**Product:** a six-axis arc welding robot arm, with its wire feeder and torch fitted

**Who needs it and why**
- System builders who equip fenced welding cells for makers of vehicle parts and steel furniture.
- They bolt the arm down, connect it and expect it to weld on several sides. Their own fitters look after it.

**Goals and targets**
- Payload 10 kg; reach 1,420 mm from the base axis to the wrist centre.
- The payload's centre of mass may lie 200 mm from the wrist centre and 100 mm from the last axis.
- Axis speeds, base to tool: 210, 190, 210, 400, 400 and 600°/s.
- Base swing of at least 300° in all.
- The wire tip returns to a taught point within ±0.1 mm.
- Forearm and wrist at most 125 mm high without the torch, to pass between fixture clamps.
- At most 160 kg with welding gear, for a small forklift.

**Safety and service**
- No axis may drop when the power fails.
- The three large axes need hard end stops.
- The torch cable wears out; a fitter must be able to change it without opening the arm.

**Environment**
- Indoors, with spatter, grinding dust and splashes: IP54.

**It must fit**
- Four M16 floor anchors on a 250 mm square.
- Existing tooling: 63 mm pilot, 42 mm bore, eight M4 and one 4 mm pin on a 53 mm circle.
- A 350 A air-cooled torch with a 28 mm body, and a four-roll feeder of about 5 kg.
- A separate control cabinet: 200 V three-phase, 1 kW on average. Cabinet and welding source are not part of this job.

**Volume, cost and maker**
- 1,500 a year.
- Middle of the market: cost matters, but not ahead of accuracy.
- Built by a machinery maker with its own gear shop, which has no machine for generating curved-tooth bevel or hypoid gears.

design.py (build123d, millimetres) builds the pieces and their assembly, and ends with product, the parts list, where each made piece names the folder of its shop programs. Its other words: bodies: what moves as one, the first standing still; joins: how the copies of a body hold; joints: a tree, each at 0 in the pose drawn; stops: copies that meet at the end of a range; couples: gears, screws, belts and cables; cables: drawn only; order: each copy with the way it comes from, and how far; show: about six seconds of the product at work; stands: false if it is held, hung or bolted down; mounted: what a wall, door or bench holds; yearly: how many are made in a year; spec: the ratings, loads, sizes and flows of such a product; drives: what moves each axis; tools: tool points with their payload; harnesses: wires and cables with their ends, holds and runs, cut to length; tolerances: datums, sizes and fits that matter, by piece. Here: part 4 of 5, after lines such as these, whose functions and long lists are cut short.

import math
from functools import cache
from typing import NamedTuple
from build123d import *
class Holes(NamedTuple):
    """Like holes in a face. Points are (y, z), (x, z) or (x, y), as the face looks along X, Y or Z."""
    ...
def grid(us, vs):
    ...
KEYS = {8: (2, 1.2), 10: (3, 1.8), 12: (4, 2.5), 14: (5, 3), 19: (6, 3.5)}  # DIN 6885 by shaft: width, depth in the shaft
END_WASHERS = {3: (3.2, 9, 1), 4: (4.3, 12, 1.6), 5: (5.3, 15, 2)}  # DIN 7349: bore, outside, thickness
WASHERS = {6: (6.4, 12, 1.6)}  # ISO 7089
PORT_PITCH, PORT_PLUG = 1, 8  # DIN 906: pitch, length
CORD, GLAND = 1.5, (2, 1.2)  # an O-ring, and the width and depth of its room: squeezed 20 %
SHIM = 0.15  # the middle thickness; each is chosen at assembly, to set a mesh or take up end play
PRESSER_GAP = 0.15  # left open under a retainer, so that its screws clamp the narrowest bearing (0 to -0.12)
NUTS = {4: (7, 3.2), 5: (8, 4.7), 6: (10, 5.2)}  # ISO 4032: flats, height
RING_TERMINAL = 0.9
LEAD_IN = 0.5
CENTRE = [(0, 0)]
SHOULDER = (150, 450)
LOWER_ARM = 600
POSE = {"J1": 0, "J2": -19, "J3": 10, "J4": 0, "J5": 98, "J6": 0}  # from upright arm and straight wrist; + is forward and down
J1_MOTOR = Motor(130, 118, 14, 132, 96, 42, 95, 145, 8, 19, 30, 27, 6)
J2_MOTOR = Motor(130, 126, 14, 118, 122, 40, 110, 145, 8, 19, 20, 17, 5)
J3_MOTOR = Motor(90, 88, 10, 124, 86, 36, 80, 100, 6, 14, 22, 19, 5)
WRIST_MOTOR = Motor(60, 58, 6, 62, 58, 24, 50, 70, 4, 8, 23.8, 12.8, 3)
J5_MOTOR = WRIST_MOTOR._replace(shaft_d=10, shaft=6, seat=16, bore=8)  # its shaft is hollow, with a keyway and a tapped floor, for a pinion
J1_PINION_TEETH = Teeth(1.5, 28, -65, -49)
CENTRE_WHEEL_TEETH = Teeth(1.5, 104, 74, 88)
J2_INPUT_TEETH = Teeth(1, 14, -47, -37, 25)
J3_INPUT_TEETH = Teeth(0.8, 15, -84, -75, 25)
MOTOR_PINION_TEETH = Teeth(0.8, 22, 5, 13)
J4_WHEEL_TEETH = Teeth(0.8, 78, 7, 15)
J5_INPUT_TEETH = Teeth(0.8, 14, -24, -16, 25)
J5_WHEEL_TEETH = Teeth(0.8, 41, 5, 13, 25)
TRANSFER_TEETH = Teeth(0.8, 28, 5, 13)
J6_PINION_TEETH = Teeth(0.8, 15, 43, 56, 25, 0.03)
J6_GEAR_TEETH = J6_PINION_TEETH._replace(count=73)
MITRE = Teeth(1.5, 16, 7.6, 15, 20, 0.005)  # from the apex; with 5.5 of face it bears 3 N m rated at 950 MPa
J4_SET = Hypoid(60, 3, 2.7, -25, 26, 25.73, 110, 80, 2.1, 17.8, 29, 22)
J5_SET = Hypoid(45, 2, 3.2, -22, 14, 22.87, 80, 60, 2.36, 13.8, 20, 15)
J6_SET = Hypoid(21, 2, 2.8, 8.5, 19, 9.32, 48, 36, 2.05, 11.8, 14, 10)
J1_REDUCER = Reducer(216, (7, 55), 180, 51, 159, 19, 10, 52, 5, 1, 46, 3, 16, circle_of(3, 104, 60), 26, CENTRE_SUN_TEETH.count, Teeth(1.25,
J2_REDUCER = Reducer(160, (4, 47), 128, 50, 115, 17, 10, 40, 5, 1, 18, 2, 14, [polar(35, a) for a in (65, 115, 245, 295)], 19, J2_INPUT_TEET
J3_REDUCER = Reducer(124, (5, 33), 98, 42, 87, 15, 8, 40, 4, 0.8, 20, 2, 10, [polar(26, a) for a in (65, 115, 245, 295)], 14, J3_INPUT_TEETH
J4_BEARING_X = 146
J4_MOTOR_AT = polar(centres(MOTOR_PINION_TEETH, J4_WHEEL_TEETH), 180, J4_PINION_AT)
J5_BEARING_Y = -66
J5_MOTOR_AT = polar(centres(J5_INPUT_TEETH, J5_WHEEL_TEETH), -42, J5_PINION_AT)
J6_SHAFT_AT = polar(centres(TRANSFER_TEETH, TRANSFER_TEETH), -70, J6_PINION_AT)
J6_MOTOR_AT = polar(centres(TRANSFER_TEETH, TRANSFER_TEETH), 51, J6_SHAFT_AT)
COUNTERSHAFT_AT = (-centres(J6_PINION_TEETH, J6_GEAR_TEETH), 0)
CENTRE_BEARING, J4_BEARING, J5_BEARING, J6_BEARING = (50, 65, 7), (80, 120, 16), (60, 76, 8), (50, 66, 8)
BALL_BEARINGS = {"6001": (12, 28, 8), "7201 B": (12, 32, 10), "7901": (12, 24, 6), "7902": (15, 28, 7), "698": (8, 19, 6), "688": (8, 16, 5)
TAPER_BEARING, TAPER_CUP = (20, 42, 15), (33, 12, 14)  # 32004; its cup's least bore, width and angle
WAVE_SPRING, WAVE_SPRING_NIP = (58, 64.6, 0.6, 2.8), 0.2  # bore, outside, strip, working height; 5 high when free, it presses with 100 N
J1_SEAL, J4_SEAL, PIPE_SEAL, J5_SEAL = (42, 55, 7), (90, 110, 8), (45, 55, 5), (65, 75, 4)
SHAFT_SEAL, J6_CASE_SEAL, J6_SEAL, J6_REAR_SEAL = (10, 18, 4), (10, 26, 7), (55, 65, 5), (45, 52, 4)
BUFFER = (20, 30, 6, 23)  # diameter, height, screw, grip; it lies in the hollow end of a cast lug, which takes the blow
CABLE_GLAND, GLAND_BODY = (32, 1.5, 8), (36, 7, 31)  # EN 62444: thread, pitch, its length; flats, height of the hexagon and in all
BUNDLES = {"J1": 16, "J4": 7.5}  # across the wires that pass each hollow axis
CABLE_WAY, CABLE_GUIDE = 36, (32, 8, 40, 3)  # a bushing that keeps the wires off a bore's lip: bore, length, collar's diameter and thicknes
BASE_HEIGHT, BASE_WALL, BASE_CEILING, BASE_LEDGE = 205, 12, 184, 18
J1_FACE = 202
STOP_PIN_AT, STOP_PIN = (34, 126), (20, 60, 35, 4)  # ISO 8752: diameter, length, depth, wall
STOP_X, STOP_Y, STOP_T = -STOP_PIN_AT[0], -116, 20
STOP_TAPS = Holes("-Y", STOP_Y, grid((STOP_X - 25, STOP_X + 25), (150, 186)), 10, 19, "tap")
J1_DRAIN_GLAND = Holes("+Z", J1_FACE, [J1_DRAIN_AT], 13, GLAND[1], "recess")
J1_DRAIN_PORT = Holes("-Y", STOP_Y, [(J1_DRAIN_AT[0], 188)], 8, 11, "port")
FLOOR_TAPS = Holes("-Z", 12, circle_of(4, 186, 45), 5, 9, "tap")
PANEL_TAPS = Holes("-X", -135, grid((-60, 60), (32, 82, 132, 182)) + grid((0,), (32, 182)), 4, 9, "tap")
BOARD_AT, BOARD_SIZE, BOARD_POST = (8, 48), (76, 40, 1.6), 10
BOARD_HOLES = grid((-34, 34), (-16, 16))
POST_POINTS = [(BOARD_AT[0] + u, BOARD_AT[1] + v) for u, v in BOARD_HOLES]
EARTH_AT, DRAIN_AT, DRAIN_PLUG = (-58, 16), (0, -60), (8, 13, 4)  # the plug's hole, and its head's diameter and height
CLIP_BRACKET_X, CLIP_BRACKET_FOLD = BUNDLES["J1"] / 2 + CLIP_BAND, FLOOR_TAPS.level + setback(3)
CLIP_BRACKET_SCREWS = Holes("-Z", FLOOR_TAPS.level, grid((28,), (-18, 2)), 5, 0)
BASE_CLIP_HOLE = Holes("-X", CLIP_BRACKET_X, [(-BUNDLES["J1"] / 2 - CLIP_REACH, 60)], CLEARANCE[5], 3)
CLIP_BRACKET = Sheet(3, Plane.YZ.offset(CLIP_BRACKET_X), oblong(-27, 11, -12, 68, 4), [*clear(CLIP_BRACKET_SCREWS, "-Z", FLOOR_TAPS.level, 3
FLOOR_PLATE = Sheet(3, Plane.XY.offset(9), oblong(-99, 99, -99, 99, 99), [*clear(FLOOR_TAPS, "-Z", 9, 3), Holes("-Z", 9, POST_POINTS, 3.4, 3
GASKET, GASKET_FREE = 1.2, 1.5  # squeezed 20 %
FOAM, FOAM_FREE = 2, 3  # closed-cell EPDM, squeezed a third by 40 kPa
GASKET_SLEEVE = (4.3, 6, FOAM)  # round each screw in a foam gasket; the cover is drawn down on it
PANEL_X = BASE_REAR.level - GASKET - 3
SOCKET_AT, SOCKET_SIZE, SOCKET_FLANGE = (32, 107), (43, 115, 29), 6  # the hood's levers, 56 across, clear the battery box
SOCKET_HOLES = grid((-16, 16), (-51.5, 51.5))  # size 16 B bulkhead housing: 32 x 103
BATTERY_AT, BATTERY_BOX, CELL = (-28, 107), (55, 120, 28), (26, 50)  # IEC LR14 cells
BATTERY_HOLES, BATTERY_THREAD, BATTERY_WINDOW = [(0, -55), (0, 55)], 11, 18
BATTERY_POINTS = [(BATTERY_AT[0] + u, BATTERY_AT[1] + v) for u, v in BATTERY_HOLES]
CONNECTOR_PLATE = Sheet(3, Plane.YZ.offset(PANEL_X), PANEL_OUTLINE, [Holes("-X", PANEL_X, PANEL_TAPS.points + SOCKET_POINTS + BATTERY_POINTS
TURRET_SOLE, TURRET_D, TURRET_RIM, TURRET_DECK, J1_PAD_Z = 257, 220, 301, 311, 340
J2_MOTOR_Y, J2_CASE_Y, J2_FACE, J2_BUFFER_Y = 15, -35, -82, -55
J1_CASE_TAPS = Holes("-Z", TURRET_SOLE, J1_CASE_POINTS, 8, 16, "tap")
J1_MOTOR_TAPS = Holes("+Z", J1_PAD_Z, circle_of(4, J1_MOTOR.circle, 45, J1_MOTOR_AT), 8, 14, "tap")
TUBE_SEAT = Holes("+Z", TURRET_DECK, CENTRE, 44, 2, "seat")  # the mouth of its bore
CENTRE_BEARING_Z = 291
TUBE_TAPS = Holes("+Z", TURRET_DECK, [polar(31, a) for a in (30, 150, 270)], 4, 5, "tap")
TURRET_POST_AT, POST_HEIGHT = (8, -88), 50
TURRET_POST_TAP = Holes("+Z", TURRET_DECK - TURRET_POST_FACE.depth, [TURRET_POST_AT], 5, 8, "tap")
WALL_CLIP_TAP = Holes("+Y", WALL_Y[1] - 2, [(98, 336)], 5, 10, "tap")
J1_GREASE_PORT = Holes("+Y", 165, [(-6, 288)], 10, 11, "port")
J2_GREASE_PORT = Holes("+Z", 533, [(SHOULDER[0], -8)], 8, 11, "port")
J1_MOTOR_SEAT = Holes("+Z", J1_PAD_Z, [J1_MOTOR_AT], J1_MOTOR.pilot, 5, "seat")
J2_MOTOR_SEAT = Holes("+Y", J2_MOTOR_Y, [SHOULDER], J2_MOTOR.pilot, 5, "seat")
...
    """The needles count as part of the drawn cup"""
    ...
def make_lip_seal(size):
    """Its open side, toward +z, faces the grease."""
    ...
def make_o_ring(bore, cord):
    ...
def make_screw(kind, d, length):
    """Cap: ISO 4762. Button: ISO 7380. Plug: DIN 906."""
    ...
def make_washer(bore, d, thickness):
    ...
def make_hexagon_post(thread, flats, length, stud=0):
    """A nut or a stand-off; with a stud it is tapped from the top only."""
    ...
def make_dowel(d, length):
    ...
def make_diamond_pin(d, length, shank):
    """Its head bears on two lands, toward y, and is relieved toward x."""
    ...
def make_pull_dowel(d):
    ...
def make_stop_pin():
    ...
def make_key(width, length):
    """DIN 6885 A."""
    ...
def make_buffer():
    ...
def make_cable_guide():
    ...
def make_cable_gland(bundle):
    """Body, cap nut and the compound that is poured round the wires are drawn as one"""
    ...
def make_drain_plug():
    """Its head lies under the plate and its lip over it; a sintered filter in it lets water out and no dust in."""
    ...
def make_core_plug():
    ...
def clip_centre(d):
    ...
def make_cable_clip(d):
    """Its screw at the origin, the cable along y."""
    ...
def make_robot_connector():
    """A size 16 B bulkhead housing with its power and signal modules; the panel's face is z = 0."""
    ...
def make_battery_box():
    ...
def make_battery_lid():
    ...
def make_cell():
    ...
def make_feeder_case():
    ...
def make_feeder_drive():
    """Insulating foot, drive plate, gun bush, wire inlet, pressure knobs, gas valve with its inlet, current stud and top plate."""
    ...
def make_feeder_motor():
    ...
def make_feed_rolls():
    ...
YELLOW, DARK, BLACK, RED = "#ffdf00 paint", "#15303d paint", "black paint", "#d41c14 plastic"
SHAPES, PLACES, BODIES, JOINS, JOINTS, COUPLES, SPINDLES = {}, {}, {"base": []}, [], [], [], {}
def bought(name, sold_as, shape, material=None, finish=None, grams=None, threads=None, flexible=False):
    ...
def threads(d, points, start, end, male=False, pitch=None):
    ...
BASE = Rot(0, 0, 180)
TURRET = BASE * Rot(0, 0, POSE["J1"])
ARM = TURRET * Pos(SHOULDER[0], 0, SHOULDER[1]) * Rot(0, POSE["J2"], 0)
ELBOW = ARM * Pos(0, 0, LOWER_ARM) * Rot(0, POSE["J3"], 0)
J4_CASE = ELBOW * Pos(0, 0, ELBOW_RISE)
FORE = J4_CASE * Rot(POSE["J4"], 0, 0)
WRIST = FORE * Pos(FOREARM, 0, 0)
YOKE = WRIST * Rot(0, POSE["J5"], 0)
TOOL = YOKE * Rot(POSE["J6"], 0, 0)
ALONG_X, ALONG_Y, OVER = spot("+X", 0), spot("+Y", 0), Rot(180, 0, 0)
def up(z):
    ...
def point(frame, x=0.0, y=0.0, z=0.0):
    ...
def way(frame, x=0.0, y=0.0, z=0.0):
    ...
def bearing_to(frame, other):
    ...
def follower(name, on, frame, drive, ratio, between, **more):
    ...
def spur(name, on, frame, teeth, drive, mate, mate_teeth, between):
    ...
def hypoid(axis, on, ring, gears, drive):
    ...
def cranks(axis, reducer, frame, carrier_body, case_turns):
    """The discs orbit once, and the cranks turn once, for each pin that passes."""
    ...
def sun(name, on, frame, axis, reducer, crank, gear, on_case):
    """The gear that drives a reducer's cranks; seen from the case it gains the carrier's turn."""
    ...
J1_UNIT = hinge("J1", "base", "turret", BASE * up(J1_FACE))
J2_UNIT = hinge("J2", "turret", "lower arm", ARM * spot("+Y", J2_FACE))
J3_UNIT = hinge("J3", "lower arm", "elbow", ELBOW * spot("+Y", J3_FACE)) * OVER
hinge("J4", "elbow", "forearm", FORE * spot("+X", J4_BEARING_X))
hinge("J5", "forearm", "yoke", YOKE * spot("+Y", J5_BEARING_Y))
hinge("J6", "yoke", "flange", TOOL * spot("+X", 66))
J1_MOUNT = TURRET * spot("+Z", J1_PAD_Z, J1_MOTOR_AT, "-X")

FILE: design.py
J2_MOUNT = TURRET * spot("+Y", J2_MOTOR_Y, SHOULDER, "-Z")
J3_MOUNT = ELBOW * spot("+Y", LUG_Y[1], (0, 0), "-X")
J4_MOUNT = ELBOW * spot("-Z", J4_PLATE_Z, J4_MOTOR_AT, "-Y")
J5_MOUNT = FORE * spot("-X", FOREARM_END, J5_MOTOR_AT)
J6_MOUNT = FORE * spot("-X", J6_CASE_X[0], J6_MOTOR_AT)
ON_MOTOR = up(WRIST_MOTOR.seat - WRIST_MOTOR.shaft) * OVER  # from a wrist motor's flange to its gear's hub


def gear_seat(frame, shaft):
    return frame * up(shaft.outside[-2][1])


AT_CENTRE_GEAR = sun("centre gear", "turret", J1_UNIT, "J1", J1_REDUCER, cranks("J1", J1_REDUCER, J1_UNIT, "base", 1), "Centre gear-1", True)
AT_J1_PINION = spur("J1 rotor", "turret", J1_MOUNT, J1_PINION_TEETH, "centre gear", AT_CENTRE_GEAR, CENTRE_WHEEL_TEETH, ["J1 pinion-1", "Centre wheel-1"])
AT_J2_INPUT = sun("J2 rotor", "turret", J2_MOUNT, "J2", J2_REDUCER, cranks("J2", J2_REDUCER, J2_UNIT, "lower arm", -1), "J2 input gear-1", True)
AT_J3_INPUT = sun("J3 rotor", "elbow", J3_MOUNT, "J3", J3_REDUCER, cranks("J3", J3_REDUCER, J3_UNIT, "elbow", -1), "J3 input gear-1", False)

AT_J4_RING = FORE * spot("-X", J4_BEARING_X, (0, 0), "-Z")
AT_J4_PINION = hypoid("J4", "elbow", AT_J4_RING, J4_SET, "J4")
AT_J4_WHEEL = gear_seat(AT_J4_PINION, J4_PINION)
AT_J4_INPUT = spur("J4 rotor", "elbow", J4_MOUNT * ON_MOTOR, MOTOR_PINION_TEETH, "J4 pinion", AT_J4_WHEEL, J4_WHEEL_TEETH, ["Motor pinion-1", "J4 wheel-1"])

AT_J5_RING = YOKE * spot("-Y", J5_BEARING_Y, (0, 0), "-X")
AT_J6_RING = WRIST * spot("-Y", J5_BEARING_Y, (0, 0), "-X")
AT_J5_PINION = hypoid("J5", "forearm", AT_J6_RING, J5_SET, "J5") * Rot(0, 0, -POSE["J5"] * J5_SET.teeth / J5_SET.starts)
AT_J5_WHEEL = gear_seat(AT_J5_PINION, J5_PINION)
AT_J5_INPUT = spur("J5 rotor", "forearm", J5_MOUNT, J5_INPUT_TEETH, "J5 pinion", AT_J5_WHEEL, J5_WHEEL_TEETH, ["J5 input gear-1", "J5 wheel-1"])

AT_COUNTERSHAFT = spur("countershaft", "yoke", YOKE * spot("+X", 0, COUNTERSHAFT_AT), J6_PINION_TEETH, "J6", TOOL * ALONG_X, J6_GEAR_TEETH, ["Countershaft-1", "J6 gear-1"])
MITRE_APEX = YOKE * spot("-Y", COUNTERSHAFT_AT[0])
AT_CROSS_SHAFT = follower("cross shaft", "yoke", MITRE_APEX * Rot(0, 0, bearing_to(AT_COUNTERSHAFT, MITRE_APEX * up(1)) + 180 / MITRE.count), "countershaft", -1, ["Cross shaft-1", "Countershaft-1"])
J6_RING_TURN = bearing_to(AT_J6_RING, AT_CROSS_SHAFT * Pos(1, 0, 0))
# The cross shaft rides in the yoke, so J6's pinion also follows J5, 10.5 turns for one; the couple names one of its two drives
AT_J6_PINION = hypoid("J6", "forearm", AT_J6_RING, J6_SET, "cross shaft") * Rot(0, 0, J6_RING_TURN * J6_SET.teeth / J6_SET.starts)
AT_J6_WHEEL = gear_seat(AT_J6_PINION, J6_PINION)
AT_DRIVE_SHAFT = spur("drive shaft", "forearm", FORE * spot("+X", 0, J6_SHAFT_AT), TRANSFER_TEETH, "J6 pinion", AT_J6_WHEEL, TRANSFER_TEETH, ["Transfer gear-3", "Transfer gear-4"])
AT_J6_INPUT = spur("J6 rotor", "forearm", J6_MOUNT * ON_MOTOR, TRANSFER_TEETH, "drive shaft", AT_DRIVE_SHAFT, TRANSFER_TEETH, ["Transfer gear-1", "Transfer gear-2"])

AT_TORCH = TOOL * spot("+X", 0, (0, TORCH_OFFSET))
AT_NECK_END = AT_TORCH * Pos(0, -NECK_RADIUS, NECK_STRAIGHT) * Rot(TORCH_BEND, 0, 0) * Pos(0, NECK_RADIUS, NECK_END)
AT_GUN_PLUG = ELBOW * spot("+X", GUN_PLUG_X, FEEDER_WIRE)
AT_BOARD = BASE * Pos(*BOARD_AT, FLOOR_TAPS.level + BOARD_POST)
AT_EARTH = BASE * Pos(*EARTH_AT, FLOOR_TAPS.level)
AT_CABLE_TUBE = TURRET * up(TURRET_DECK)
RISERS = {"J1": AT_CABLE_TUBE * up(TUBE_FLANGE[1]), "J4": J4_CASE * spot("-X", J4_RISER_X, (0, 0), "+Z")}
AT_SOCKET, AT_BATTERY = BASE * spot("-X", PANEL_X, SOCKET_AT), BASE * spot("-X", PANEL_X - FOAM, BATTERY_AT)

# Cable clips: bore and place
CLIPS = {
    "base": (BUNDLES["J1"], BASE * spot("-X", CLIP_BRACKET_X, *BASE_CLIP_HOLE.points)),
    "turret": (13, TURRET * spot("+Z", TURRET_POST_TAP.level + POST_HEIGHT, TURRET_POST_AT)),
    "j2": (9, TURRET * spot("+Y", WALL_CLIP_TAP.level, WALL_CLIP_TAP.points[0], "+Z")),
    "arm foot": (13, ARM * spot("-Y", ARM_STRIP_Y, ARM_CLIP_TAPS.points[0], "-X") * Rot(0, 0, -10)),
    "arm head": (13, ARM * spot("-Y", ARM_STRIP_Y, ARM_CLIP_TAPS.points[1], "-X") * Rot(0, 0, 20)),
    "elbow": (13, ELBOW * spot("+Z", ELBOW_BRACKET_TOP, ELBOW_CLIP_AT, "-X") * Rot(0, 0, -10)),
    "hoses": (25, ELBOW * spot("+Z", ELBOW_BRACKET_TOP, HOSE_CLIP_AT, "+Y")),  # for the cell's gas hose and welding lead
    "shelf": (9, ELBOW * spot("+Z", SHELF_TOP, SHELF_CLIP_TAP.points[0], "-Y")),
    "j4": (6, ELBOW * spot("-X", REAR_CLIP_TAP.level, REAR_CLIP_TAP.points[0], "-Y")),
}

# ---------------------------------------------------------------- steps of assembly; each one also gives its copies their body and place


def put(name, body, *places, side=1, travel=60, join=None):
    """Copies come in along their own z (side 1 or -1), or from the way given."""
    PLACES.setdefault(name, []).extend(places)
    copies = [f"{name}-{len(PLACES[name]) - k}" for k in range(len(places))][::-1]
    BODIES.setdefault(body, []).extend(copies)
    JOINS.extend([copy, *join] for copy in copies if join)
    return {"put": copies, "from": side if isinstance(side, list) else way(places[0], z=side), "travel": travel}


def unit(*parts):
    return {**parts[0], "put": [copy for part in parts for copy in part["put"]]}


def group(name, inner, side=None, travel=80, **more):
    return [{"group": name, "steps": inner}, {"put": [f"@{name}"], **({"from": side, "travel": travel} if side else {}), **more}]


def screw_piece(kind, d, length):
    standard = {"Cap": "ISO4762", "Button": "ISO7380"}[kind]
    return bought(f"{kind} screw M{d}x{length}", f"{standard} M{d}x{length}", lambda: make_screw(kind, d, length), finish="blackened steel")


def screws(kind, length, body, frame, taps, grip):
    """Screws for a pattern of tapped holes, through a grip."""
    return put(screw_piece(kind, taps.d, length), body, *(frame * spot(taps.face, taps.level, at) * up(grip) for at in taps.points), travel=length + 2)


def washers(body, frame, taps, grip, travel):
    name = bought(f"Washer M{taps.d}", f"ISO7089 M{taps.d}", lambda: make_washer(*WASHERS[taps.d]))
    return put(name, body, *(frame * spot(taps.face, taps.level, at) * up(grip) for at in taps.points), travel=travel)


def washed_screws(length, body, frame, taps, grip, travel=30):
    """Cap screws on washers, which spread their load on aluminium or paint."""
    return [washers(body, frame, taps, grip, travel), {**screws("Cap", length, body, frame, taps, grip + WASHERS[taps.d][2]), "travel": travel}]

def studs(body, frame, taps):
    d, length, foot, head = WRIST_STUD
    ends = threads(d, CENTRE, 0, foot, True) + threads(d, CENTRE, foot + length - head, foot + length, True)
    name = bought("Stud", f"stud DIN835 M{d} x {length}, class 10.9", lambda: make_dowel(d, foot + length), "steel", "blackened steel", 15, ends)
    return put(name, body, *(frame * spot(taps.face, taps.level, at) * up(-foot) for at in taps.points))


def shim(bore, d, body, place, travel=80):
    name = bought(f"Shim {bore} x {d}", f"shim ring {bore} x {d} x {SHIM}, steel, DIN 988", lambda: make_washer(bore, d, SHIM), "steel", "steel", round((d * d - bore * bore) * SHIM * 0.0062, 1))
    return put(name, body, place, travel=travel)


def bearing(size, housing, shaft, place, side=1, travel=60, kind="crossed roller bearing", seat=None, bore=None):
    """A ball bearing by its number, or another by its sizes; seat and bore: the copies that it is pressed on and in."""
    # A shaft's k5 seat is drawn at the bearing's own size
    sizes = BALL_BEARINGS.get(size, size)
    deep_groove = size in BALL_BEARINGS and size[0] == "6"
    sold_as = f"BEARING {size}" if deep_groove else "{} {} x {} x {}".format(f"angular contact bearing {size}" if size in BALL_BEARINGS else kind, *sizes)
    grams = 0 if deep_groove else (sizes[1] ** 2 - sizes[0] ** 2) * sizes[2] * 0.005
    make = make_ball_bearing_ring if size in BALL_BEARINGS else make_bearing_ring
    rings = [bought(f"{sold_as.capitalize()} {ring} ring", sold_as, lambda ring=ring: make(sizes, ring == "outer"), "bearing steel", "ground steel", round(grams * share)) for ring, share in (("outer", 0.67), ("inner", 0.33))]
    return unit(put(rings[0], housing, place, side=side, travel=travel, join=bore and (bore, "press")), put(rings[1], shaft, place, join=seat and (seat, "press")))


def taper_cup(body, place, side, housing):
    name = bought("Taper roller bearing 32004 cup", "taper roller bearing 32004, {} x {} x {}, cup".format(*TAPER_BEARING), make_taper_cup, "bearing steel", "ground steel", 34)
    return put(name, body, place, side=side, travel=90, join=(housing, "press"))


def taper_cone(body, place, shaft):
    name = bought("Taper roller bearing 32004 cone", "taper roller bearing 32004, {} x {} x {}, cone".format(*TAPER_BEARING), make_taper_cone, "bearing steel", "ground steel", 63)
    return put(name, body, place, side=-1, join=(shaft, "press"))


def needle_bearing(body, place, housing):
    name = bought("Needle bearing", "drawn cup needle bearing HK1512, 15 x 21 x 12", make_needle_bearing, "bearing steel", "steel", 11)
    return put(name, body, place, travel=90, join=(housing, "press"))


def lip_seal(size, body, place, housing, side=-1):
    name = "Lip seal {} x {} x {}".format(*size)
    bought(name, "rotary shaft seal {} x {} x {}, type A, nbr".format(*size), lambda: make_lip_seal(size), "rubber NBR", "black rubber", math.ceil((size[1] ** 2 - size[0] ** 2) * size[2] * 0.0017))
    return put(name, body, place, side=side, travel=30, join=(housing, "press"))


def o_ring(bore, cord, body, place):
    name = bought(f"O-ring {bore} x {cord}", f"ORING {bore}x{cord}", lambda: make_o_ring(bore, cord), "rubber NBR", "black rubber")
    return put(name, body, place, travel=30)


def seat_ring(body, frame, seat, gap=0):
    """The O-ring at the mouth of a sealed seat, or against the wall of a gland."""
    return o_ring(round(seat.d - 2 * CORD * (seat.kind != "seat")), CORD, body, frame * spot(seat.face, seat.level, *seat.points) * up(gap - GLAND[1] / 2))


def dowels(length, body, frame, holes, holder, depth=None):
    """Pressed into reamed holes, to their depth or to the one given."""
    name = bought(f"Dowel {holes.d}x{length}", f"ISO2338 {holes.d}x{length}", lambda: make_dowel(holes.d, length))
    return put(name, body, *(frame * spot(holes.face, holes.level, at) * up(-(depth or holes.depth)) for at in holes.points), travel=length + 2, join=(holder, "press"))


def diamond_pins(length, body, frame, holes, holder, about=(0, 0)):
    """They clock a piece about the pilot or round dowel that locates it, and are relieved toward that; their shanks are pressed to just under the face."""
    sold_as = f"diamond locating pin {holes.d} x {length}, hardened steel, shank p6"
    name = bought(f"Diamond pin {holes.d}x{length}", sold_as, lambda: make_diamond_pin(holes.d, length, holes.depth - LEAD_IN), "steel", "ground steel", round(holes.d**2 * length * 0.005, 1))
    feet, centre = [frame * spot(holes.face, holes.level, at) * up(-holes.depth) for at in holes.points], frame * spot(holes.face, holes.level, about)
    return put(name, body, *(foot * Rot(0, 0, bearing_to(foot, centre)) for foot in feet), travel=length + 2, join=(holder, "press"))


def pin_pair(length, body, frame, holes, holder):
    """A round dowel that locates, and a diamond pin that clocks."""
    first, second = (holes._replace(points=[at]) for at in holes.points)
    return [dowels(length, body, frame, first, holder), diamond_pins(length, body, frame, second, holder, *first.points)]


def pull_dowels(body, frame, holes, holder):
    """Pressed to just under the skin, the thread outward."""
    length, thread, depth = PULL_DOWEL
    name = bought(f"Pull dowel {holes.d}x{length}", f"dowel pin with M{thread} extraction thread ISO8735 {holes.d} x {length}", lambda: make_pull_dowel(holes.d), "steel", "ground steel", 3, threads(thread, CENTRE, length, length - depth))
    return put(name, body, *(frame * spot(holes.face, holes.level, at) * up(-length - LEAD_IN) for at in holes.points), travel=length + 2, join=(holder, "press"))


def gasket_sleeves(body, *places):
    return put(bought("Gasket sleeve", "spacer sleeve {} x {} x {}, steel".format(*GASKET_SLEEVE), lambda: make_washer(*GASKET_SLEEVE), "steel", "zinc steel", 0.2), body, *places, travel=10)


def port_plugs(body, frame, ports):
    d = ports.d
    name = bought(f"Grease plug M{d}", f"taper screw plug DIN906 M{d}x{PORT_PITCH}, steel", lambda: make_screw("Plug", d, PORT_PLUG), "steel", "blackened steel", round(d * d * 0.04, 1), threads(d, CENTRE, 0, -PORT_PLUG, True, PORT_PITCH))
    return put(name, body, *(frame * spot(ports.face, ports.level, at) for at in ports.points), travel=30)


def key(d, seat, body, place):
    width, length = KEYS[d][0], round(key_length(seat))
    name = bought(f"Key {width}x{width}x{length}", f"parallel key DIN6885 A {width} x {width} x {length}, steel C45", lambda: make_key(width, length), "steel C45", "steel", round(width**2 * length * 0.0075, 1))
    return put(name, body, place * spot("+X", d / 2 - KEYS[d][1], (0, seat / 2), "+Z"), side=way(place, x=1), travel=4)


def end_screw(body, place, thread=3, length=8):
    bore, d, thickness = END_WASHERS[thread]
    washer = bought(f"Thick washer M{thread}", f"thick washer DIN7349 M{thread}", lambda: make_washer(bore, d, thickness), "steel", "zinc steel", round(d**2 * thickness * 0.0054, 1))
    return [put(washer, body, place, travel=20), put(screw_piece("Button", thread, length), body, place * up(thickness), travel=20)]


def keyed_on(name, body, place, length=13, thread=3):
    """A gear on a keyed shaft end, with its washer and end screw."""
    return [put(name, body, place, travel=30), *end_screw(body, place * up(length), thread)]


def servo(axis, motor, title, rating, grams, body, mount, rotor):
    sold_as = f"AC servo motor {motor.square} mm, {rating}, 200 V, with 24 V spring brake and absolute encoder"
    parts = [("stator", make_motor_stator, "steel", BLACK, 0.58), ("rotor", make_motor_rotor, "steel", "steel", 0.22), ("brake", make_motor_brake, "steel", "zinc steel", 0.16), ("encoder", make_motor_encoder, "PBT-GF30", "green plastic", 0.02), ("cap", make_motor_cap, "PBT-GF30", RED, 0.02)]
    for part, make, material, finish, share in parts:
        bought(f"{title} {part}", sold_as, lambda make=make: make(motor), material, finish, round(grams * share), part == "rotor" and threads(motor.end_screw, CENTRE, *end_thread(motor)))
    step = unit(*(put(f"{title} {part}", *((f"{axis} rotor", rotor) if part == "rotor" else (body, mount))) for part, *_ in parts))
    MOTORS[axis] = (motor, body, mount, step["put"])
    return step


def plugs(axis, *exits, **more):
    """A motor's two plugs, which come on their leads; exits: the ways these leave, in the motor's frame."""
    motor, body, mount, copies = MOTORS[axis]
    for line, holder, toward, (size, mouth, side, z) in zip(("power", "encoder"), (copies[0], copies[-1]), (exits[0], exits[-1]), sockets(motor)):
        d, height, outlet, reach = PLUGS[size]
        name = bought(f"{size.capitalize()} motor plug", f"angled push-pull servo plug, {d} mm, 6 pins, keyed", lambda size=size: make_plug(size), "PBT-GF30", "black plastic", round(d * d * height * 0.002))
        place = mount * spot("+X", mouth, (side, z), toward)
        step = put(name, body, place, travel=5, join=(holder, "press"))  # it latches, and its sleeve frees it
        ENDS[f"{axis} {line}"] = {"on": holder, "drawn": step["put"][0], "by": "push-pull 6", "at": point(place, reach, 0, height - outlet / 2 - 1), "out": way(place, x=1), "keyed": "coding keys", "amps": d / 2, "mm2": 2.5 if size == "large" else 1.5, **more}
        yield step


def reducer_unit(axis, reducer, rating, grams, carrier, case):
    """carrier and case: body and place."""
    sold_as = f"cycloidal reducer {reducer.d} mm, {reducer.pins} pins, {rating} N m at 5 rpm, with its bearings and seal"
    points, thread, depth = reducer.carrier_screws
    name = f"{axis} reducer"
    bought(f"{name} case", sold_as, lambda: make_reducer_case(reducer), "steel", "blackened steel", round(0.42 * grams))
    bought(f"{name} carrier", sold_as, lambda: make_reducer_carrier(reducer), "steel", "blackened steel", round(0.37 * grams), threads(thread, points, 0, depth))
    bought(f"{name} crank", sold_as, lambda: make_reducer_crank(reducer), "steel", "ground steel", round(0.05 * grams / reducer.cranks))
    for letter, side in (("A", 1), ("B", -1)):
        bought(f"{name} disc {letter}", sold_as, lambda side=side: make_reducer_disc(reducer, side), "steel", "ground steel", round(0.08 * grams))
    inner = [(f"{name} crank", f"{axis} crank {k + 1}", 0) for k in range(reducer.cranks)] + [(f"{name} disc {letter}", f"{axis} disc {letter}", -reducer.crank_radius) for letter in "AB"]
    rings = (("outer", carrier[0]), ("inner", "centre gear")) if reducer is J1_REDUCER else ()
    centre = [put(bought(f"{name} bearing {ring} ring", sold_as, lambda ring=ring: make_bearing_ring(CENTRE_BEARING, ring == "outer"), "bearing steel", "ground steel", 31), body, carrier[1] * up(CENTRE_GEAR.outside[0][1])) for ring, body in rings]
    return [
        unit(put(f"{name} case", *case), put(f"{name} carrier", *carrier), *(put(piece, body, SPINDLES[body] * Pos(x, 0, 0)) for piece, body, x in inner), *centre),
        o_ring(reducer.spigot - 3, 2, case[0], case[1] * up(reducer.flange[1] + 3.15)),
        *([diamond_pins(2 * reducer.dowels[2], *carrier, Holes("-Z", 0, *reducer.dowels), f"{name} carrier-1")] if reducer.dowels else []),
    ]


def carrier_taps(reducer):
    return Holes("-Z", 0, *reducer.carrier_screws)


def buffers(body, frame, taps):
    name = bought("Stop buffer", "urethane stop buffer 20 x 30 on a steel core, for M6", make_buffer, "steel", "black rubber", 30)
    return [put(name, body, *(frame * spot(taps.face, taps.level, at) for at in taps.points), travel=35), screws("Cap", 35, body, frame, taps, BUFFER[3])]


def nut(body, *places, thread=5):
    return put(bought(f"Nut M{thread}", f"ISO4032 M{thread}", lambda: make_hexagon_post(thread, *NUTS[thread])), body, *places, travel=10)


def post(thread, length, body, places, stud=0):
    flats = {3: 5.5, 5: 10}[thread]
    tapped = threads(thread, CENTRE, length - 12 if stud else 0, length) + (threads(thread, CENTRE, 0, -stud, True) if stud else [])
    name = bought(f"Stand-off M{thread}x{length}", f"hexagon standoff M{thread} x {length}, {'male-female' if stud else 'female'}", lambda: make_hexagon_post(thread, flats, length, stud), "steel", "zinc steel", round(flats**2 * length * 0.0055), tapped)
    return put(name, body, *places, travel=20)


def clip(name, body, sheet=0):
    """A cable clip and its screw, with a nut behind a sheet."""
    d, place = CLIPS[name]
    step = put(bought(f"Cable clip {d}", f"vinyl-coated steel loop clamp for a {d} mm bundle, M5", lambda: make_cable_clip(d), "steel", "black plastic", d // 2), body, place, travel=15)
    HOLDS[name] = {"by": step["put"][0], "at": point(place, clip_centre(d)[0], 0, clip_centre(d)[1]), "along": way(place, y=1)}
    return [step, put(screw_piece("Button", 5, 12 if sheet else 8), body, place * up(2), travel=15), *([nut(body, place * up(-sheet) * OVER)] if sheet else [])]


def cable_guide(body, place, holder):
    name = bought("Cable guide", f"split ribbed nylon tube-end bushing, {CABLE_WAY} mm tube, {CABLE_GUIDE[0]} mm bore", make_cable_guide, "nylon", "black plastic", 5)
    return put(name, body, place, side=-1, travel=20, join=(holder, "press"))


def cable_riser(axis, body, **way_in):
    """A riser on its O-ring, with the gland that seals and holds the wires."""
    (thread, pitch, length), bundle, place = CABLE_GLAND, BUNDLES[axis], RISERS[axis]
    sold_as = f"barrier cable gland M{thread}x{pitch}, black nylon, IP68, with O-ring, potted round each wire"
    gland = put(bought(f"{axis} cable gland", sold_as, lambda: make_cable_gland(bundle), "nylon", "black plastic", 35, threads(thread, CENTRE, 0, -length, True, pitch)), body, place * up(RISER_LENGTH), travel=20)
    HOLDS[f"{axis} gland"] = {"by": gland["put"][0], "at": point(place, z=RISER_LENGTH + sum(GLAND_BODY[1:]) / 2), "along": way(place, z=1)}
    riser = put("Cable riser", body, place, travel=20)
    return [seat_ring(body, place, RISER_SEAT), {"put": riser["put"], **way_in} if way_in else riser, screws("Button", 14, body, place, TUBE_TAPS._replace(level=0), TUBE_FLANGE[1]), gland]


def screwed_in(axis, gears, frame, inner):
    """A hypoid pinion with what sits on it, screwed into mesh."""
    return group(f"{axis} pinion shaft", inner, way(frame, z=1), 130, lead=math.copysign(gears.pitch * gears.starts, gears.offset), at=point(frame))


def j4_pinion_shaft():
    """The far cup on its shim, the pinion with both cones and its key, and the near cup."""
    (_, front), (_, back), (d, start), (_, end) = J4_PINION.outside[-6], J4_PINION.outside[-5], *J4_PINION.outside[-2:]
    far, near = AT_J4_PINION * up(front - TAPER_BEARING[2]), AT_J4_PINION * up(back + TAPER_BEARING[2]) * OVER
    return [
        shim(36, 42, "elbow", far * up(-SHIM), 90),
        taper_cup("elbow", far, 1, "Elbow housing-1"),
        *screwed_in("J4", J4_SET, AT_J4_PINION, [
            put("J4 hypoid pinion", "J4 pinion", AT_J4_PINION),
            *(taper_cone("J4 pinion", place, "J4 hypoid pinion-1") for place in (far, near)),
            key(d, end - start, "J4 pinion", AT_J4_WHEEL),
        ]),
        taper_cup("elbow", near, -1, "Elbow housing-1"),
    ]


def hypoid_shaft(axis, blank, size, gears, body, housing, frame, paired=False):
    """A pinion with its key and two bearings, one at each end of its body or paired at its tail, screwed into mesh."""
    name, shaft, width = f"{axis} hypoid pinion", f"{axis} pinion", BALL_BEARINGS[size][2]
    (_, front), (_, back), (d, start), (_, end) = blank.outside[-6], blank.outside[-5], *blank.outside[-2:]
    return screwed_in(axis, gears, frame, [
        put(name, shaft, frame),
        bearing(size, body, shaft, frame * up(back if paired else front - width), 1 if paired else -1, seat=f"{name}-1", bore=housing),
        bearing(size, body, shaft, frame * up(start - width), seat=f"{name}-1"),
        key(d, end - start, shaft, frame * up(start)),
    ])


MOTORS, ENDS, HOLDS = {}, {}, {}

PEDESTAL_STEPS = [
    put("Base", "base", BASE),
    seat_ring("base", BASE, J1_DRAIN_GLAND),
    put("Stop plate", "base", BASE, side=way(BASE, y=-1)),
    screws("Cap", 35, "base", BASE, STOP_TAPS, STOP_T),
    *group("turret", [
        put("Turret", "turret", TURRET),
        put(bought("Wave spring", "wave spring washer {} x {} x {}, 100 N at {}".format(*WAVE_SPRING), make_wave_spring, "spring steel", "blackened steel", 3, flexible=True), "turret", TURRET * up(CENTRE_BEARING_Z + CENTRE_BEARING[2] - WAVE_SPRING_NIP), side=-1),
        *group("centre gear", [
            put("Centre gear", "centre gear", AT_CENTRE_GEAR),
            put("Centre wheel", "centre gear", AT_CENTRE_GEAR, join=("Centre gear-1", "press")),
            bearing(CENTRE_BEARING, "turret", "centre gear", J1_UNIT * up(CENTRE_BEARING_Z - J1_FACE), 1, kind="ball bearing 6810", seat="Centre gear-1"),
        ], [0, 0, -1]),
        *group("J1 reducer", [
            *reducer_unit("J1", J1_REDUCER, 680, 12000, ("base", J1_UNIT), ("turret", TURRET * up(J1_FACE))),
            lip_seal(J1_SEAL, "base", J1_UNIT * up(2), "J1 reducer carrier-1"),
        ], [0, 0, -1]),
        {**screws("Cap", 35, "turret", TURRET, J1_CASE_TAPS, J1_REDUCER.case_screws[2]), "travel": 70},
        put(bought("Stop pin", "heavy slotted spring pin ISO8752 {} x {}".format(*STOP_PIN), make_stop_pin, "spring steel", "blackened steel", 90), "turret", TURRET * spot("-Z", TURRET_SOLE + STOP_PIN[2], STOP_PIN_AT), join=("Turret-1", "press")),
    ], [0, 0, 1]),
    {**screws("Cap", 30, "base", J1_UNIT, carrier_taps(J1_REDUCER), J1_FACE - BASE_CEILING), "travel": 220},
    seat_ring("turret", TURRET, TUBE_SEAT),
    put("Cable tube", "turret", AT_CABLE_TUBE, travel=130),
    *cable_riser("J1", "turret"),
    cable_guide("turret", AT_CABLE_TUBE * up(CABLE_TUBE.inside[0][1]), "Cable tube-1"),
    *group("floor plate", [
        put("Floor plate", "base", BASE),
        post(3, BOARD_POST, "base", [BASE * Pos(*at, FLOOR_TAPS.level) for at in POST_POINTS]),
        screws("Button", 6, "base", BASE, Holes("-Z", FLOOR_TAPS.level, POST_POINTS, 3, 0), FLOOR_PLATE.thickness),
        put("Encoder board", "base", AT_BOARD),
        screws("Button", 6, "base", AT_BOARD, Holes("+Z", 0, BOARD_HOLES, 3, 0), BOARD_SIZE[2]),
        put(bought("Drain plug", f"push-in drain and breather grommet for an {DRAIN_PLUG[0]} mm hole, IP66", make_drain_plug, "rubber EPDM", "black rubber", 1), "base", BASE * Pos(*DRAIN_AT, FLOOR_TAPS.level - FLOOR_PLATE.thickness), side=-1, travel=10),
        put("Clip bracket", "base", BASE),
        screws("Button", 12, "base", BASE, CLIP_BRACKET_SCREWS, FLOOR_PLATE.thickness),
        nut("base", *(BASE * Pos(*at, FLOOR_TAPS.level + CLIP_BRACKET.thickness) for at in CLIP_BRACKET_SCREWS.points)),
        put(screw_piece("Button", 5, 16), "base", AT_EARTH * up(-FLOOR_PLATE.thickness) * OVER, travel=20),
        nut("base", AT_EARTH),
        nut("base", AT_EARTH * up(NUTS[5][1] + RING_TERMINAL)),
        *clip("base", "base", CLIP_BRACKET.thickness),
    ], [0, 0, -1]),
    screws("Button", 10, "base", BASE, FLOOR_TAPS, FLOOR_PLATE.thickness),
]

SHOULDER_STEPS = [
    post(5, POST_HEIGHT, "turret", [TURRET * Pos(*TURRET_POST_AT, TURRET_POST_TAP.level)], 6),
    *clip("turret", "turret"), *clip("j2", "turret"),
    seat_ring("turret", TURRET, J1_MOTOR_SEAT),
    *group("J1 motor", [
        servo("J1", J1_MOTOR, "J1 motor", "8 N m", 8000, "turret", J1_MOUNT, AT_J1_PINION),
        put("J1 pinion", "J1 rotor", AT_J1_PINION, side=-1),
        put(screw_piece("Cap", 6, 45), "J1 rotor", AT_J1_PINION * up(J1_PINION_TEETH.start) * OVER),
    ], [0, 0, 1], 100),
    screws("Cap", 25, "turret", TURRET, J1_MOTOR_TAPS, J1_MOTOR.flange),
    *group("J2 reducer", reducer_unit("J2", J2_REDUCER, 570, 6300, ("lower arm", J2_UNIT), ("turret", TURRET * spot("+Y", J2_FACE, SHOULDER))), way(TURRET, y=-1)),
    {**screws("Cap", 30, "turret", TURRET, J2_CASE_TAPS, J2_REDUCER.case_screws[2]), "travel": 60},
    *buffers("turret", TURRET, J2_BUFFER_TAPS),
    *group("lower arm", [put("Lower arm", "lower arm", ARM), seat_ring("lower arm", ARM, J2_CARRIER_GLAND)], way(ARM, y=-1)),
    put("J2 thrust ring", "lower arm", J2_UNIT * up(-21), side=-1, travel=90),
    {**screws("Cap", 35, "lower arm", J2_UNIT, carrier_taps(J2_REDUCER), 21), "travel": 90},
    put(bought("Core plug", "cup core plug DIN443 40", make_core_plug, "steel", "#e0bc00 paint", 16), "lower arm", *(ARM * spot("+Y", ARM_CORE_HOLES.level - CORE_PLUG[1] - CORE_PLUG[3], at) for at in ARM_CORE_HOLES.points), travel=20, join=("Lower arm-1", "press")),
    *clip("arm foot", "lower arm"), *clip("arm head", "lower arm"),
    seat_ring("turret", TURRET, J2_MOTOR_SEAT),
    *group("J2 motor", [
        servo("J2", J2_MOTOR, "J2 motor", "9 N m", 9000, "turret", J2_MOUNT, AT_J2_INPUT),
        put("J2 input gear", "J2 rotor", AT_J2_INPUT, side=-1),
        put(screw_piece("Cap", 5, 35), "J2 rotor", AT_J2_INPUT * up(J2_INPUT_TEETH.start) * OVER),
    ], way(TURRET, y=1)),
    screws("Cap", 25, "turret", TURRET, J2_MOTOR_TAPS, J2_MOTOR.flange),
    *group("J3 reducer", reducer_unit("J3", J3_REDUCER, 250, 2700, ("elbow", J3_UNIT), ("lower arm", ARM * spot("-Y", J3_FACE, (0, LOWER_ARM)))), way(ARM, y=1)),
    {**screws("Cap", 25, "lower arm", ARM, J3_CASE_TAPS, J3_REDUCER.case_screws[2]), "travel": 45},
]

ELBOW_STEPS = [
    put("Elbow housing", "elbow", ELBOW),
    *(seat_ring("elbow", ELBOW, seat) for seat in (J3_CARRIER_GLAND, J4_COVER_SEAT)),
    seat_ring("elbow", ELBOW, J4_RETAINER_SEAT, PRESSER_GAP),
    *group("J4 bearing", [
        put("J4 hub", "forearm", FORE * ALONG_X),
        put("J4 pipe", "forearm", FORE * ALONG_X, side=-1, join=("J4 hub-1", "press")),
        cable_guide("forearm", FORE * spot("-X", J4_HUB.inside[-1][1]), "J4 hub-1"),
        shim(80, 90, "forearm", FORE * spot("-X", ELBOW_FRONT + SHIM), 120),
        bearing(J4_BEARING, "elbow", "forearm", J4_CASE * ALONG_X * up(J4_BEARING_X), -1, 120, seat="J4 hub-1"),
    ], way(ELBOW, x=1), 130),
    *group("J4 retainer", [put("J4 retainer", "elbow", J4_CASE * ALONG_X), lip_seal(J4_SEAL, "elbow", J4_CASE * spot("-X", 177), "J4 retainer-1")], way(ELBOW, x=1)),
    screws("Cap", 20, "elbow", ELBOW, J4_RETAINER_TAPS, 9.5),
    put("J4 ring shim", "forearm", AT_J4_RING, travel=110),
    put("J4 ring gear", "forearm", AT_J4_RING * up(SHIM), travel=110),
    put("Forearm", "forearm", FORE, side=way(FORE, x=1)),
    {**screws("Cap", 55, "forearm", FORE, FOREARM_TAPS, 44 + SHIM), "travel": 140},
    *j4_pinion_shaft(),
    put("J4 pinion plate", "elbow", ELBOW, side=-1),
    screws("Button", 12, "elbow", ELBOW, J4_PINION_TAPS, J4_PINION_PLATE.thickness),
    *keyed_on("J4 wheel", "J4 pinion", AT_J4_WHEEL, J4_WHEEL_TEETH.end, 5),
    *pin_pair(16, "elbow", ELBOW, J4_PLATE_DOWELS, "Elbow housing-1"),
    put("J4 motor plate", "elbow", ELBOW, side=-1, travel=140),
    screws("Button", 16, "elbow", ELBOW, J4_PLATE_TAPS, ELBOW_SOLE - J4_PLATE_Z - J4_PLATE_SINK),
    seat_ring("elbow", ELBOW, J4_MOTOR_SEAT),
    *group("J4 motor", [
        servo("J4", WRIST_MOTOR, "Wrist motor", "0.8 N m", 1100, "elbow", J4_MOUNT, AT_J4_INPUT * ON_MOTOR.inverse()),
        *keyed_on("Motor pinion", "J4 rotor", AT_J4_INPUT),
    ], way(ELBOW, z=-1), 140),
    screws("Cap", 12, "elbow", ELBOW, J4_MOTOR_TAPS, WRIST_MOTOR.flange),
    port_plugs("elbow", ELBOW, J4_WHEEL_PORT),
    *group("J4 rear cover", [
        put("J4 rear cover", "elbow", J4_CASE * ALONG_X),
        lip_seal(PIPE_SEAL, "elbow", J4_CASE * spot("+X", 60.5), "J4 rear cover-1", 1),
    ], way(ELBOW, x=-1)),
    screws("Cap", 12, "elbow", ELBOW, J4_COVER_TAPS, 4),
    *buffers("elbow", ELBOW, J3_BUFFER_TAPS),
    put("Elbow bracket", "elbow", ELBOW, side=way(ELBOW, y=-1)),
    screws("Button", 12, "elbow", ELBOW, ELBOW_BRACKET_TAPS, ELBOW_BRACKET.thickness),
    *clip("elbow", "elbow", ELBOW_BRACKET.thickness), *clip("hoses", "elbow", ELBOW_BRACKET.thickness),
]

J3_STEPS = [
    put("J3 thrust ring", "elbow", J3_UNIT * up(-15), side=-1),
    {**screws("Cap", 25, "elbow", J3_UNIT, carrier_taps(J3_REDUCER), 15), "travel": 60},
    seat_ring("elbow", ELBOW, J3_MOTOR_SEAT),
    *group("J3 motor", [
        servo("J3", J3_MOTOR, "J3 motor", "4 N m", 4000, "elbow", J3_MOUNT, AT_J3_INPUT),
        put("J3 input gear", "J3 rotor", AT_J3_INPUT, side=-1),
        put(screw_piece("Cap", 5, 70), "J3 rotor", AT_J3_INPUT * up(J3_INPUT_TEETH.start) * OVER, travel=80),
    ], way(ELBOW, y=1), 200),
    screws("Cap", 25, "elbow", ELBOW, J3_MOTOR_TAPS._replace(face="+Y", level=LUG_Y[1]), J3_MOTOR.flange),
]

FOREARM_STEPS = [
    *group("J6 motor", [
        servo("J6", WRIST_MOTOR, "Wrist motor", "0.8 N m", 1100, "forearm", J6_MOUNT, AT_J6_INPUT * ON_MOTOR.inverse()),
        *keyed_on("Transfer gear", "J6 rotor", AT_J6_INPUT),
        *group("J6 gear case", [put("J6 gear case", "forearm", FORE), seat_ring("forearm", FORE, J6_MOTOR_SEAT)], way(FORE, x=1)),
        screws("Cap", 12, "forearm", FORE, J6_MOTOR_TAPS, WRIST_MOTOR.flange),
        put("Cable finger", "forearm", FORE, side=way(FORE, y=1)),
        screws("Button", 8, "forearm", FORE, FINGER_TAPS, CABLE_FINGER.thickness),
        *plugs("J6", "-Z"),
    ], path=[way(FORE, y=1, z=14), way(FORE, x=66), way(FORE, y=120)]),
    pull_dowels("forearm", FORE, J6_CASE_DOWELS, "Forearm-1"),
    screws("Button", 12, "forearm", FORE, J6_CASE_TAPS, 5.5),
    *group("drive shaft", [
        put("Drive shaft", "drive shaft", AT_DRIVE_SHAFT),
        key(8, 13, "drive shaft", AT_DRIVE_SHAFT * up(J6_CASE_FLOOR)),
        put("Transfer gear", "drive shaft", AT_DRIVE_SHAFT * up(J6_CASE_FLOOR), side=-1),
        bearing("688", "forearm", "drive shaft", AT_DRIVE_SHAFT * up(J6_CASE_FLOOR - 5), -1, seat="Drive shaft-1"),
        {**lip_seal(J6_CASE_SEAL, "forearm", FORE * spot("-X", J6_CASE_X[1] - LEAD_IN, J6_SHAFT_AT), "J6 gear case-1"), "travel": 130},
    ], path=[way(FORE, x=35), way(FORE, y=10, z=20), way(FORE, x=120)]),
    *group("wrist gear case", [
        put("Wrist gear case", "forearm", FORE),
        lip_seal(SHAFT_SEAL, "forearm", FORE * spot("+X", FOREARM_END, J6_SHAFT_AT), "Wrist gear case-1"),
        seat_ring("forearm", FORE, J5_MOTOR_SEAT),
        *group("J5 motor", [
            servo("J5", J5_MOTOR, "J5 motor", "0.8 N m, keyed hollow shaft", 1100, "forearm", J5_MOUNT, AT_J5_INPUT),
            *group("J5 input gear", [put("J5 input gear", "J5 rotor", AT_J5_INPUT), key(J5_MOTOR.bore, J5_MOTOR.seat, "J5 rotor", AT_J5_INPUT * up(-J5_MOTOR.shaft))], way(FORE, x=1), 30),
            put(screw_piece("Cap", J5_MOTOR.end_screw, 40), "J5 rotor", AT_J5_INPUT * up(J5_INPUT_TEETH.start) * OVER),
        ], way(FORE, x=-1)),
        screws("Cap", 12, "forearm", FORE, J5_MOTOR_TAPS, J5_MOTOR.flange),
        dowels(45, "forearm", FORE, WRIST_DOWELS, "Wrist gear case-1", 8),
    ], way(FORE, x=1), 140),
    screws("Cap", 30, "forearm", FORE, CASE_TAPS, 19),
    studs("forearm", FORE, THROUGH_TAPS),
    bearing("698", "forearm", "drive shaft", AT_DRIVE_SHAFT * up(SHAFT_SHOULDER)),
    *(step for at in SHAFT_KEEPER_TAPS.points for step in end_screw("forearm", FORE * spot("+X", GEAR_FLOOR, at), length=6)),
    key(8, 12.8, "drive shaft", AT_DRIVE_SHAFT * up(GEAR_FLOOR)),
    *keyed_on("Transfer gear", "drive shaft", AT_DRIVE_SHAFT * up(GEAR_FLOOR)),
]

YOKE_STEPS = [
    put("Wrist yoke", "yoke", YOKE),
    put("J5 seal sleeve", "yoke", YOKE * ALONG_Y, side=-1, join=("Wrist yoke-1", "press")),
    shim(60, 65, "yoke", YOKE * spot("-Y", J5_SLEEVE_Y)),
    needle_bearing("yoke", AT_COUNTERSHAFT * up(35) * OVER, "Wrist yoke-1"),
    *group("countershaft", [
        put("Countershaft", "countershaft", AT_COUNTERSHAFT),
        shim(22, 28, "yoke", AT_COUNTERSHAFT * up(SHIM - 16) * OVER),
        bearing("6001", "yoke", "countershaft", AT_COUNTERSHAFT * up(-24), -1, seat="Countershaft-1"),
        *end_screw("countershaft", AT_COUNTERSHAFT * up(-24) * OVER, COUNTERSHAFT_TAP.d),
    ], way(YOKE, x=-1), 110),
    *group("countershaft cap", [put("Countershaft cap", "yoke", YOKE * spot("+X", 0, COUNTERSHAFT_AT)), o_ring(25.5, CORD, "yoke", YOKE * spot("+X", -43, COUNTERSHAFT_AT))], way(YOKE, x=-1)),
    screws("Button", 12, "yoke", YOKE, COUNTERSHAFT_CAP_TAPS, 4),
    *group("cross shaft", [
        put("Cross shaft", "cross shaft", AT_CROSS_SHAFT),
        *(bearing("7902", "yoke", "cross shaft", AT_CROSS_SHAFT * up(MITRE.end + k * BALL_BEARINGS["7902"][2]), seat="Cross shaft-1") for k in (0, 1)),
        shim(12, 18, "cross shaft", gear_seat(AT_CROSS_SHAFT, CROSS_SHAFT)),
        key(12, 12.8, "cross shaft", gear_seat(AT_CROSS_SHAFT, CROSS_SHAFT)),
    ], way(YOKE, y=-1)),
    lip_seal(J6_REAR_SEAL, "yoke", YOKE * spot("+X", 38), "Wrist yoke-1", 1),
    *group("flange", [
        put("J6 seal ring", "yoke", YOKE * ALONG_X),
        lip_seal(J6_SEAL, "yoke", YOKE * spot("-X", 88), "J6 seal ring-1"),
        *group("tool flange", [put("Tool flange", "flange", TOOL * ALONG_X), diamond_pins(12, "flange", TOOL * ALONG_X, TOOL_DOWEL, "Tool flange-1")], way(TOOL, x=1), 60),
        bearing(J6_BEARING, "yoke", "flange", YOKE * spot("+X", J6_BEARING_X), -1, seat="Tool flange-1"),
        put("Flange nut", "flange", TOOL * ALONG_X, side=-1),
        put("J6 gear", "flange", TOOL * ALONG_X, side=-1, join=("Tool flange-1", "press")),
        {**o_ring(J6_BEARING[1], J6_CORD, "yoke", YOKE * spot("-X", J6_SEAM - 0.4 * J6_CORD)), "travel": 50},
        put("J6 bearing housing", "yoke", YOKE * ALONG_X, side=-1, join=("Crossed roller bearing {} x {} x {} outer ring-1".format(*J6_BEARING), "press")),
    ], way(YOKE, x=1)),
    {**screws("Cap", 35, "yoke", YOKE, J6_HOUSING_TAPS, 25.5), "travel": 60},
    {**dowels(12, "yoke", YOKE, J6_DOWELS, "Wrist yoke-1"), "travel": 45},
    port_plugs("yoke", YOKE, YOKE_PORTS),
]

WRIST_STEPS = [
    put("Wrist housing", "forearm", WRIST),
    bearing(J5_BEARING, "forearm", "yoke", WRIST * spot("+Y", J5_BEARING_Y)),
    seat_ring("forearm", WRIST, J5_BEARING_SEAT, PRESSER_GAP),
    put("J5 retainer", "forearm", WRIST * ALONG_Y),
    screws("Cap", 10, "forearm", WRIST, J5_RETAINER_TAPS, 3.8),
    lip_seal(J5_SEAL, "forearm", WRIST * spot("-Y", -52), "J5 retainer-1"),
    *group("yoke", YOKE_STEPS, way(WRIST, y=1)),
    shim(22, 28, "yoke", gear_seat(AT_CROSS_SHAFT, CROSS_SHAFT)),
    put("J5 ring shim", "yoke", AT_J5_RING),
    put("J5 ring gear", "yoke", AT_J5_RING * up(SHIM)),
    screws("Cap", 12, "yoke", YOKE, J5_RING_TAPS, 3 + SHIM),
    put("J6 ring gear", "cross shaft", AT_J6_RING * up(SHIM) * Rot(0, 0, J6_RING_TURN)),
    *end_screw("cross shaft", gear_seat(AT_CROSS_SHAFT, CROSS_SHAFT) * up(13 + SHIM), 5, 10),
    needle_bearing("forearm", AT_J5_PINION * up(26), "Wrist housing-1"),
    shim(25, 32, "forearm", AT_J5_PINION * up(74 - SHIM)),
    *hypoid_shaft("J5", J5_PINION, "7201 B", J5_SET, "forearm", "Wrist housing-1", AT_J5_PINION, paired=True),
    shim(17, 24, "forearm", AT_J6_PINION * up(40 - SHIM)),
    *hypoid_shaft("J6", J6_PINION, "7901", J6_SET, "forearm", "Wrist housing-1", AT_J6_PINION),
    put("Pinion plate", "forearm", WRIST, side=way(WRIST, x=-1)),
    screws("Button", 10, "forearm", WRIST, PINION_PLATE_TAPS, PINION_PLATE.thickness),
    *keyed_on("J5 wheel", "J5 pinion", AT_J5_WHEEL, thread=4),
    *keyed_on("Transfer gear", "J6 pinion", AT_J6_WHEEL),
    *group("wrist cover", [put("Wrist cover", "forearm", WRIST * spot("-Y", 0)), o_ring(WRIST_COVER_SEAT.d, CORD, "forearm", WRIST * spot("+Y", WRIST_Y[0] - GLAND[1] / 2))], way(WRIST, y=-1), 60),
    screws("Cap", 8, "forearm", WRIST, WRIST_COVER_TAPS, 3.5),
    port_plugs("forearm", WRIST * spot("-Y", 0), WRIST_GREASE_PORT),
]

FEEDER, TORCH = "four-roll wire feeder, 40 V, 0.6 to 1.2 mm wire, with gas valve", "air-cooled robot MIG torch, 350 A"
FEEDER_STEPS = [
    put("Feeder tray", "elbow", ELBOW),
    put(bought("Stay spacer", "spacer sleeve {} x {} x {}, steel".format(*STAY_SPACER), lambda: make_washer(*STAY_SPACER), "steel", "zinc steel", 6), "elbow", *(ELBOW * spot("-X", ELBOW_REAR, at) for at in STAY_TAPS.points), side=way(ELBOW, z=1)),
    screws("Cap", 25, "elbow", ELBOW, STAY_TAPS, STAY_SPACER[2] + FEEDER_TRAY.thickness),
    *end_screw("elbow", ELBOW * spot("+Y", TRAY_Y, *TRAY_POST_SCREW.points), TRAY_POST_SCREW.d, 12),
    unit(
        put(bought("Feeder drive", FEEDER, make_feeder_drive, "PA6-GF30", "black plastic", 2400, threads(6, FEEDER_TAPS.points, FEEDER_FOOT, FEEDER_FOOT + FEEDER_TAPS.depth)), "elbow", ELBOW),
        put(bought("Feeder case", FEEDER, make_feeder_case, "PC", "#a80f14 plastic", 450), "elbow", ELBOW),
        put(bought("Feeder motor", FEEDER, make_feeder_motor, "steel", "zinc steel", 1400), "elbow", ELBOW, join=("Feeder drive-1", "press")),  # screwed on by the feeder's maker
        put(bought("Feed rolls", FEEDER, make_feed_rolls, "steel", "ground steel", 250), "elbow", ELBOW, join=("Feeder drive-1", "press")),  # they turn on pressed-in axles
    ),
    screws("Cap", 16, "elbow", ELBOW, FEEDER_TAPS._replace(points=FEEDER_TAPS.points[:4]), STAND_T + FEEDER_TRAY.thickness),
    screws("Cap", 12, "elbow", ELBOW, FEEDER_TAPS._replace(points=FEEDER_TAPS.points[4:]), FEEDER_TRAY.thickness),
]

CLOSING_STEPS = [
    washers("forearm", FORE, THROUGH_TAPS, WRIST_SEAM - FOREARM_END + WRIST_BOSS, 15),
    {**nut("forearm", *(FORE * spot("+X", WRIST_SEAM + WRIST_BOSS + WASHERS[6][2], at) for at in THROUGH_TAPS.points), thread=6), "travel": 15},
    screws("Cap", 20, "forearm", FORE, FLANGE_TAPS, WRIST_FLANGE),
    put("Feeder stand", "elbow", ELBOW, side=way(ELBOW, x=-1)),
    *washed_screws(16, "elbow", ELBOW, STAND_TAPS, STAND_T),
    post(TRAY_POST_SCREW.d, TRAY_POST, "elbow", [ELBOW * spot("+Y", SHELF_Y, *TRAY_POST_SCREW.points)]),
    screws("Button", 10, "elbow", ELBOW, TRAY_POST_SCREW, STAND_T),
    *clip("shelf", "elbow"), *clip("j4", "elbow"),
    *FEEDER_STEPS,
    *cable_riser("J4", "elbow", path=[way(ELBOW, x=-6), way(ELBOW, y=-130)]),
    *plugs("J1", "-Z", "+Y"), *plugs("J2", "-Z"), *plugs("J3", "-Z"), *plugs("J4", "-Z"), *plugs("J5", "+Z", fitted_in_place=True),
    put("Panel gasket", "base", BASE, side=way(BASE, x=-1)),
    *group("connector plate", [
        put("Connector plate", "base", BASE),
        put(bought("Robot connector", "heavy-duty connector 16 B, IP65 bulkhead housing with its gasket, 8-pin 16 A, 42-pin 10 A and 17-pin signal modules", make_robot_connector, "aluminium A380", "black paint", 330), "base", AT_SOCKET),
        screws("Cap", 16, "base", AT_SOCKET, Holes("+Z", 0, SOCKET_HOLES, 4, 0), SOCKET_FLANGE),
        nut("base", *(AT_SOCKET * spot("-Z", -CONNECTOR_PLATE.thickness, at) for at in SOCKET_HOLES), thread=4),
        put("Battery gasket", "base", BASE, side=way(BASE, x=-1)),
        gasket_sleeves("base", *(BASE * spot("-X", PANEL_X, at) for at in BATTERY_POINTS)),
        put(bought("Battery box", "battery box for 4 C cells, 6 V, IP54, with contacts and potted socket", make_battery_box, "ABS", "black plastic", 90, threads(4, BATTERY_HOLES, 0, BATTERY_THREAD) + threads(4, BATTERY_HOLES, BATTERY_BOX[2] - BATTERY_THREAD, BATTERY_BOX[2])), "base", AT_BATTERY),
        screws("Button", 14, "base", AT_BATTERY, Holes("-Z", 0, BATTERY_HOLES, 4, 0), FOAM + CONNECTOR_PLATE.thickness),
        *(put(bought("Backup cell", "alkaline cell LR14 (C), 1.5 V", make_cell, "steel", "nickel", 66), "base", AT_BATTERY * Pos(x, y, BATTERY_BOX[2] - CELL[0] / 2) * Rot(math.copysign(90, x), 0, 0) * up(-CELL[1] / 2), side=way(AT_BATTERY, z=1)) for x, y in grid((-CELL[0] / 2, CELL[0] / 2), (-CELL[1] / 2, CELL[1] / 2))),
        put(bought("Battery lid", "lid of the battery box, with its sealing lip", make_battery_lid, "ABS", "black plastic", 14), "base", AT_BATTERY),
        screws("Button", 10, "base", AT_BATTERY, Holes("+Z", BATTERY_BOX[2], BATTERY_HOLES, 4, 0), 2),
    ], way(BASE, x=-1)),
    screws("Button", 10, "base", BASE, PANEL_TAPS, GASKET + CONNECTOR_PLATE.thickness),
    put("Arm cover", "lower arm", ARM, side=way(ARM, y=-1)),
    screws("Button", 8, "lower arm", ARM, ARM_COVER_TAPS, ARM_COVER_T),
    put("Motor cover", "elbow", ELBOW, side=way(ELBOW, x=1), travel=130),
    screws("Button", 8, "elbow", ELBOW, MOTOR_COVER_TAPS, COVER_T),
    screws("Button", 8, "elbow", ELBOW, MOTOR_COVER_SIDE_TAP, COVER_T),
    *(screws("Button", 8, "elbow", ELBOW, tap, 0) for tap in EQUIPMENT_TAPS),
    put("Hatch gasket", "forearm", FORE, side=way(FORE, y=1)),
    gasket_sleeves("forearm", *(FORE * spot("+Y", HATCH_Y, at) for at in HATCH_TAPS.points)),
    put("Hatch cover", "forearm", FORE, side=way(FORE, y=1)),
    screws("Button", 12, "forearm", FORE, HATCH_TAPS, FOAM + HATCH_COVER.thickness),
    port_plugs("base", BASE, J1_DRAIN_PORT),
    *(port_plugs("turret", TURRET, port) for port in (J1_GREASE_PORT, J2_GREASE_PORT)),
    *(port_plugs("lower arm", ARM, port) for port in (J2_DRAIN_PORT, J3_GREASE_PORT)),
    *(port_plugs("elbow", ELBOW, port) for port in (J3_DRAIN_PORT, J4_GREASE_PORT, J4_VENT_PORT, J4_WHEEL_VENT_PORT)),
    port_plugs("forearm", FORE, WRIST_VENT_PORT),
]
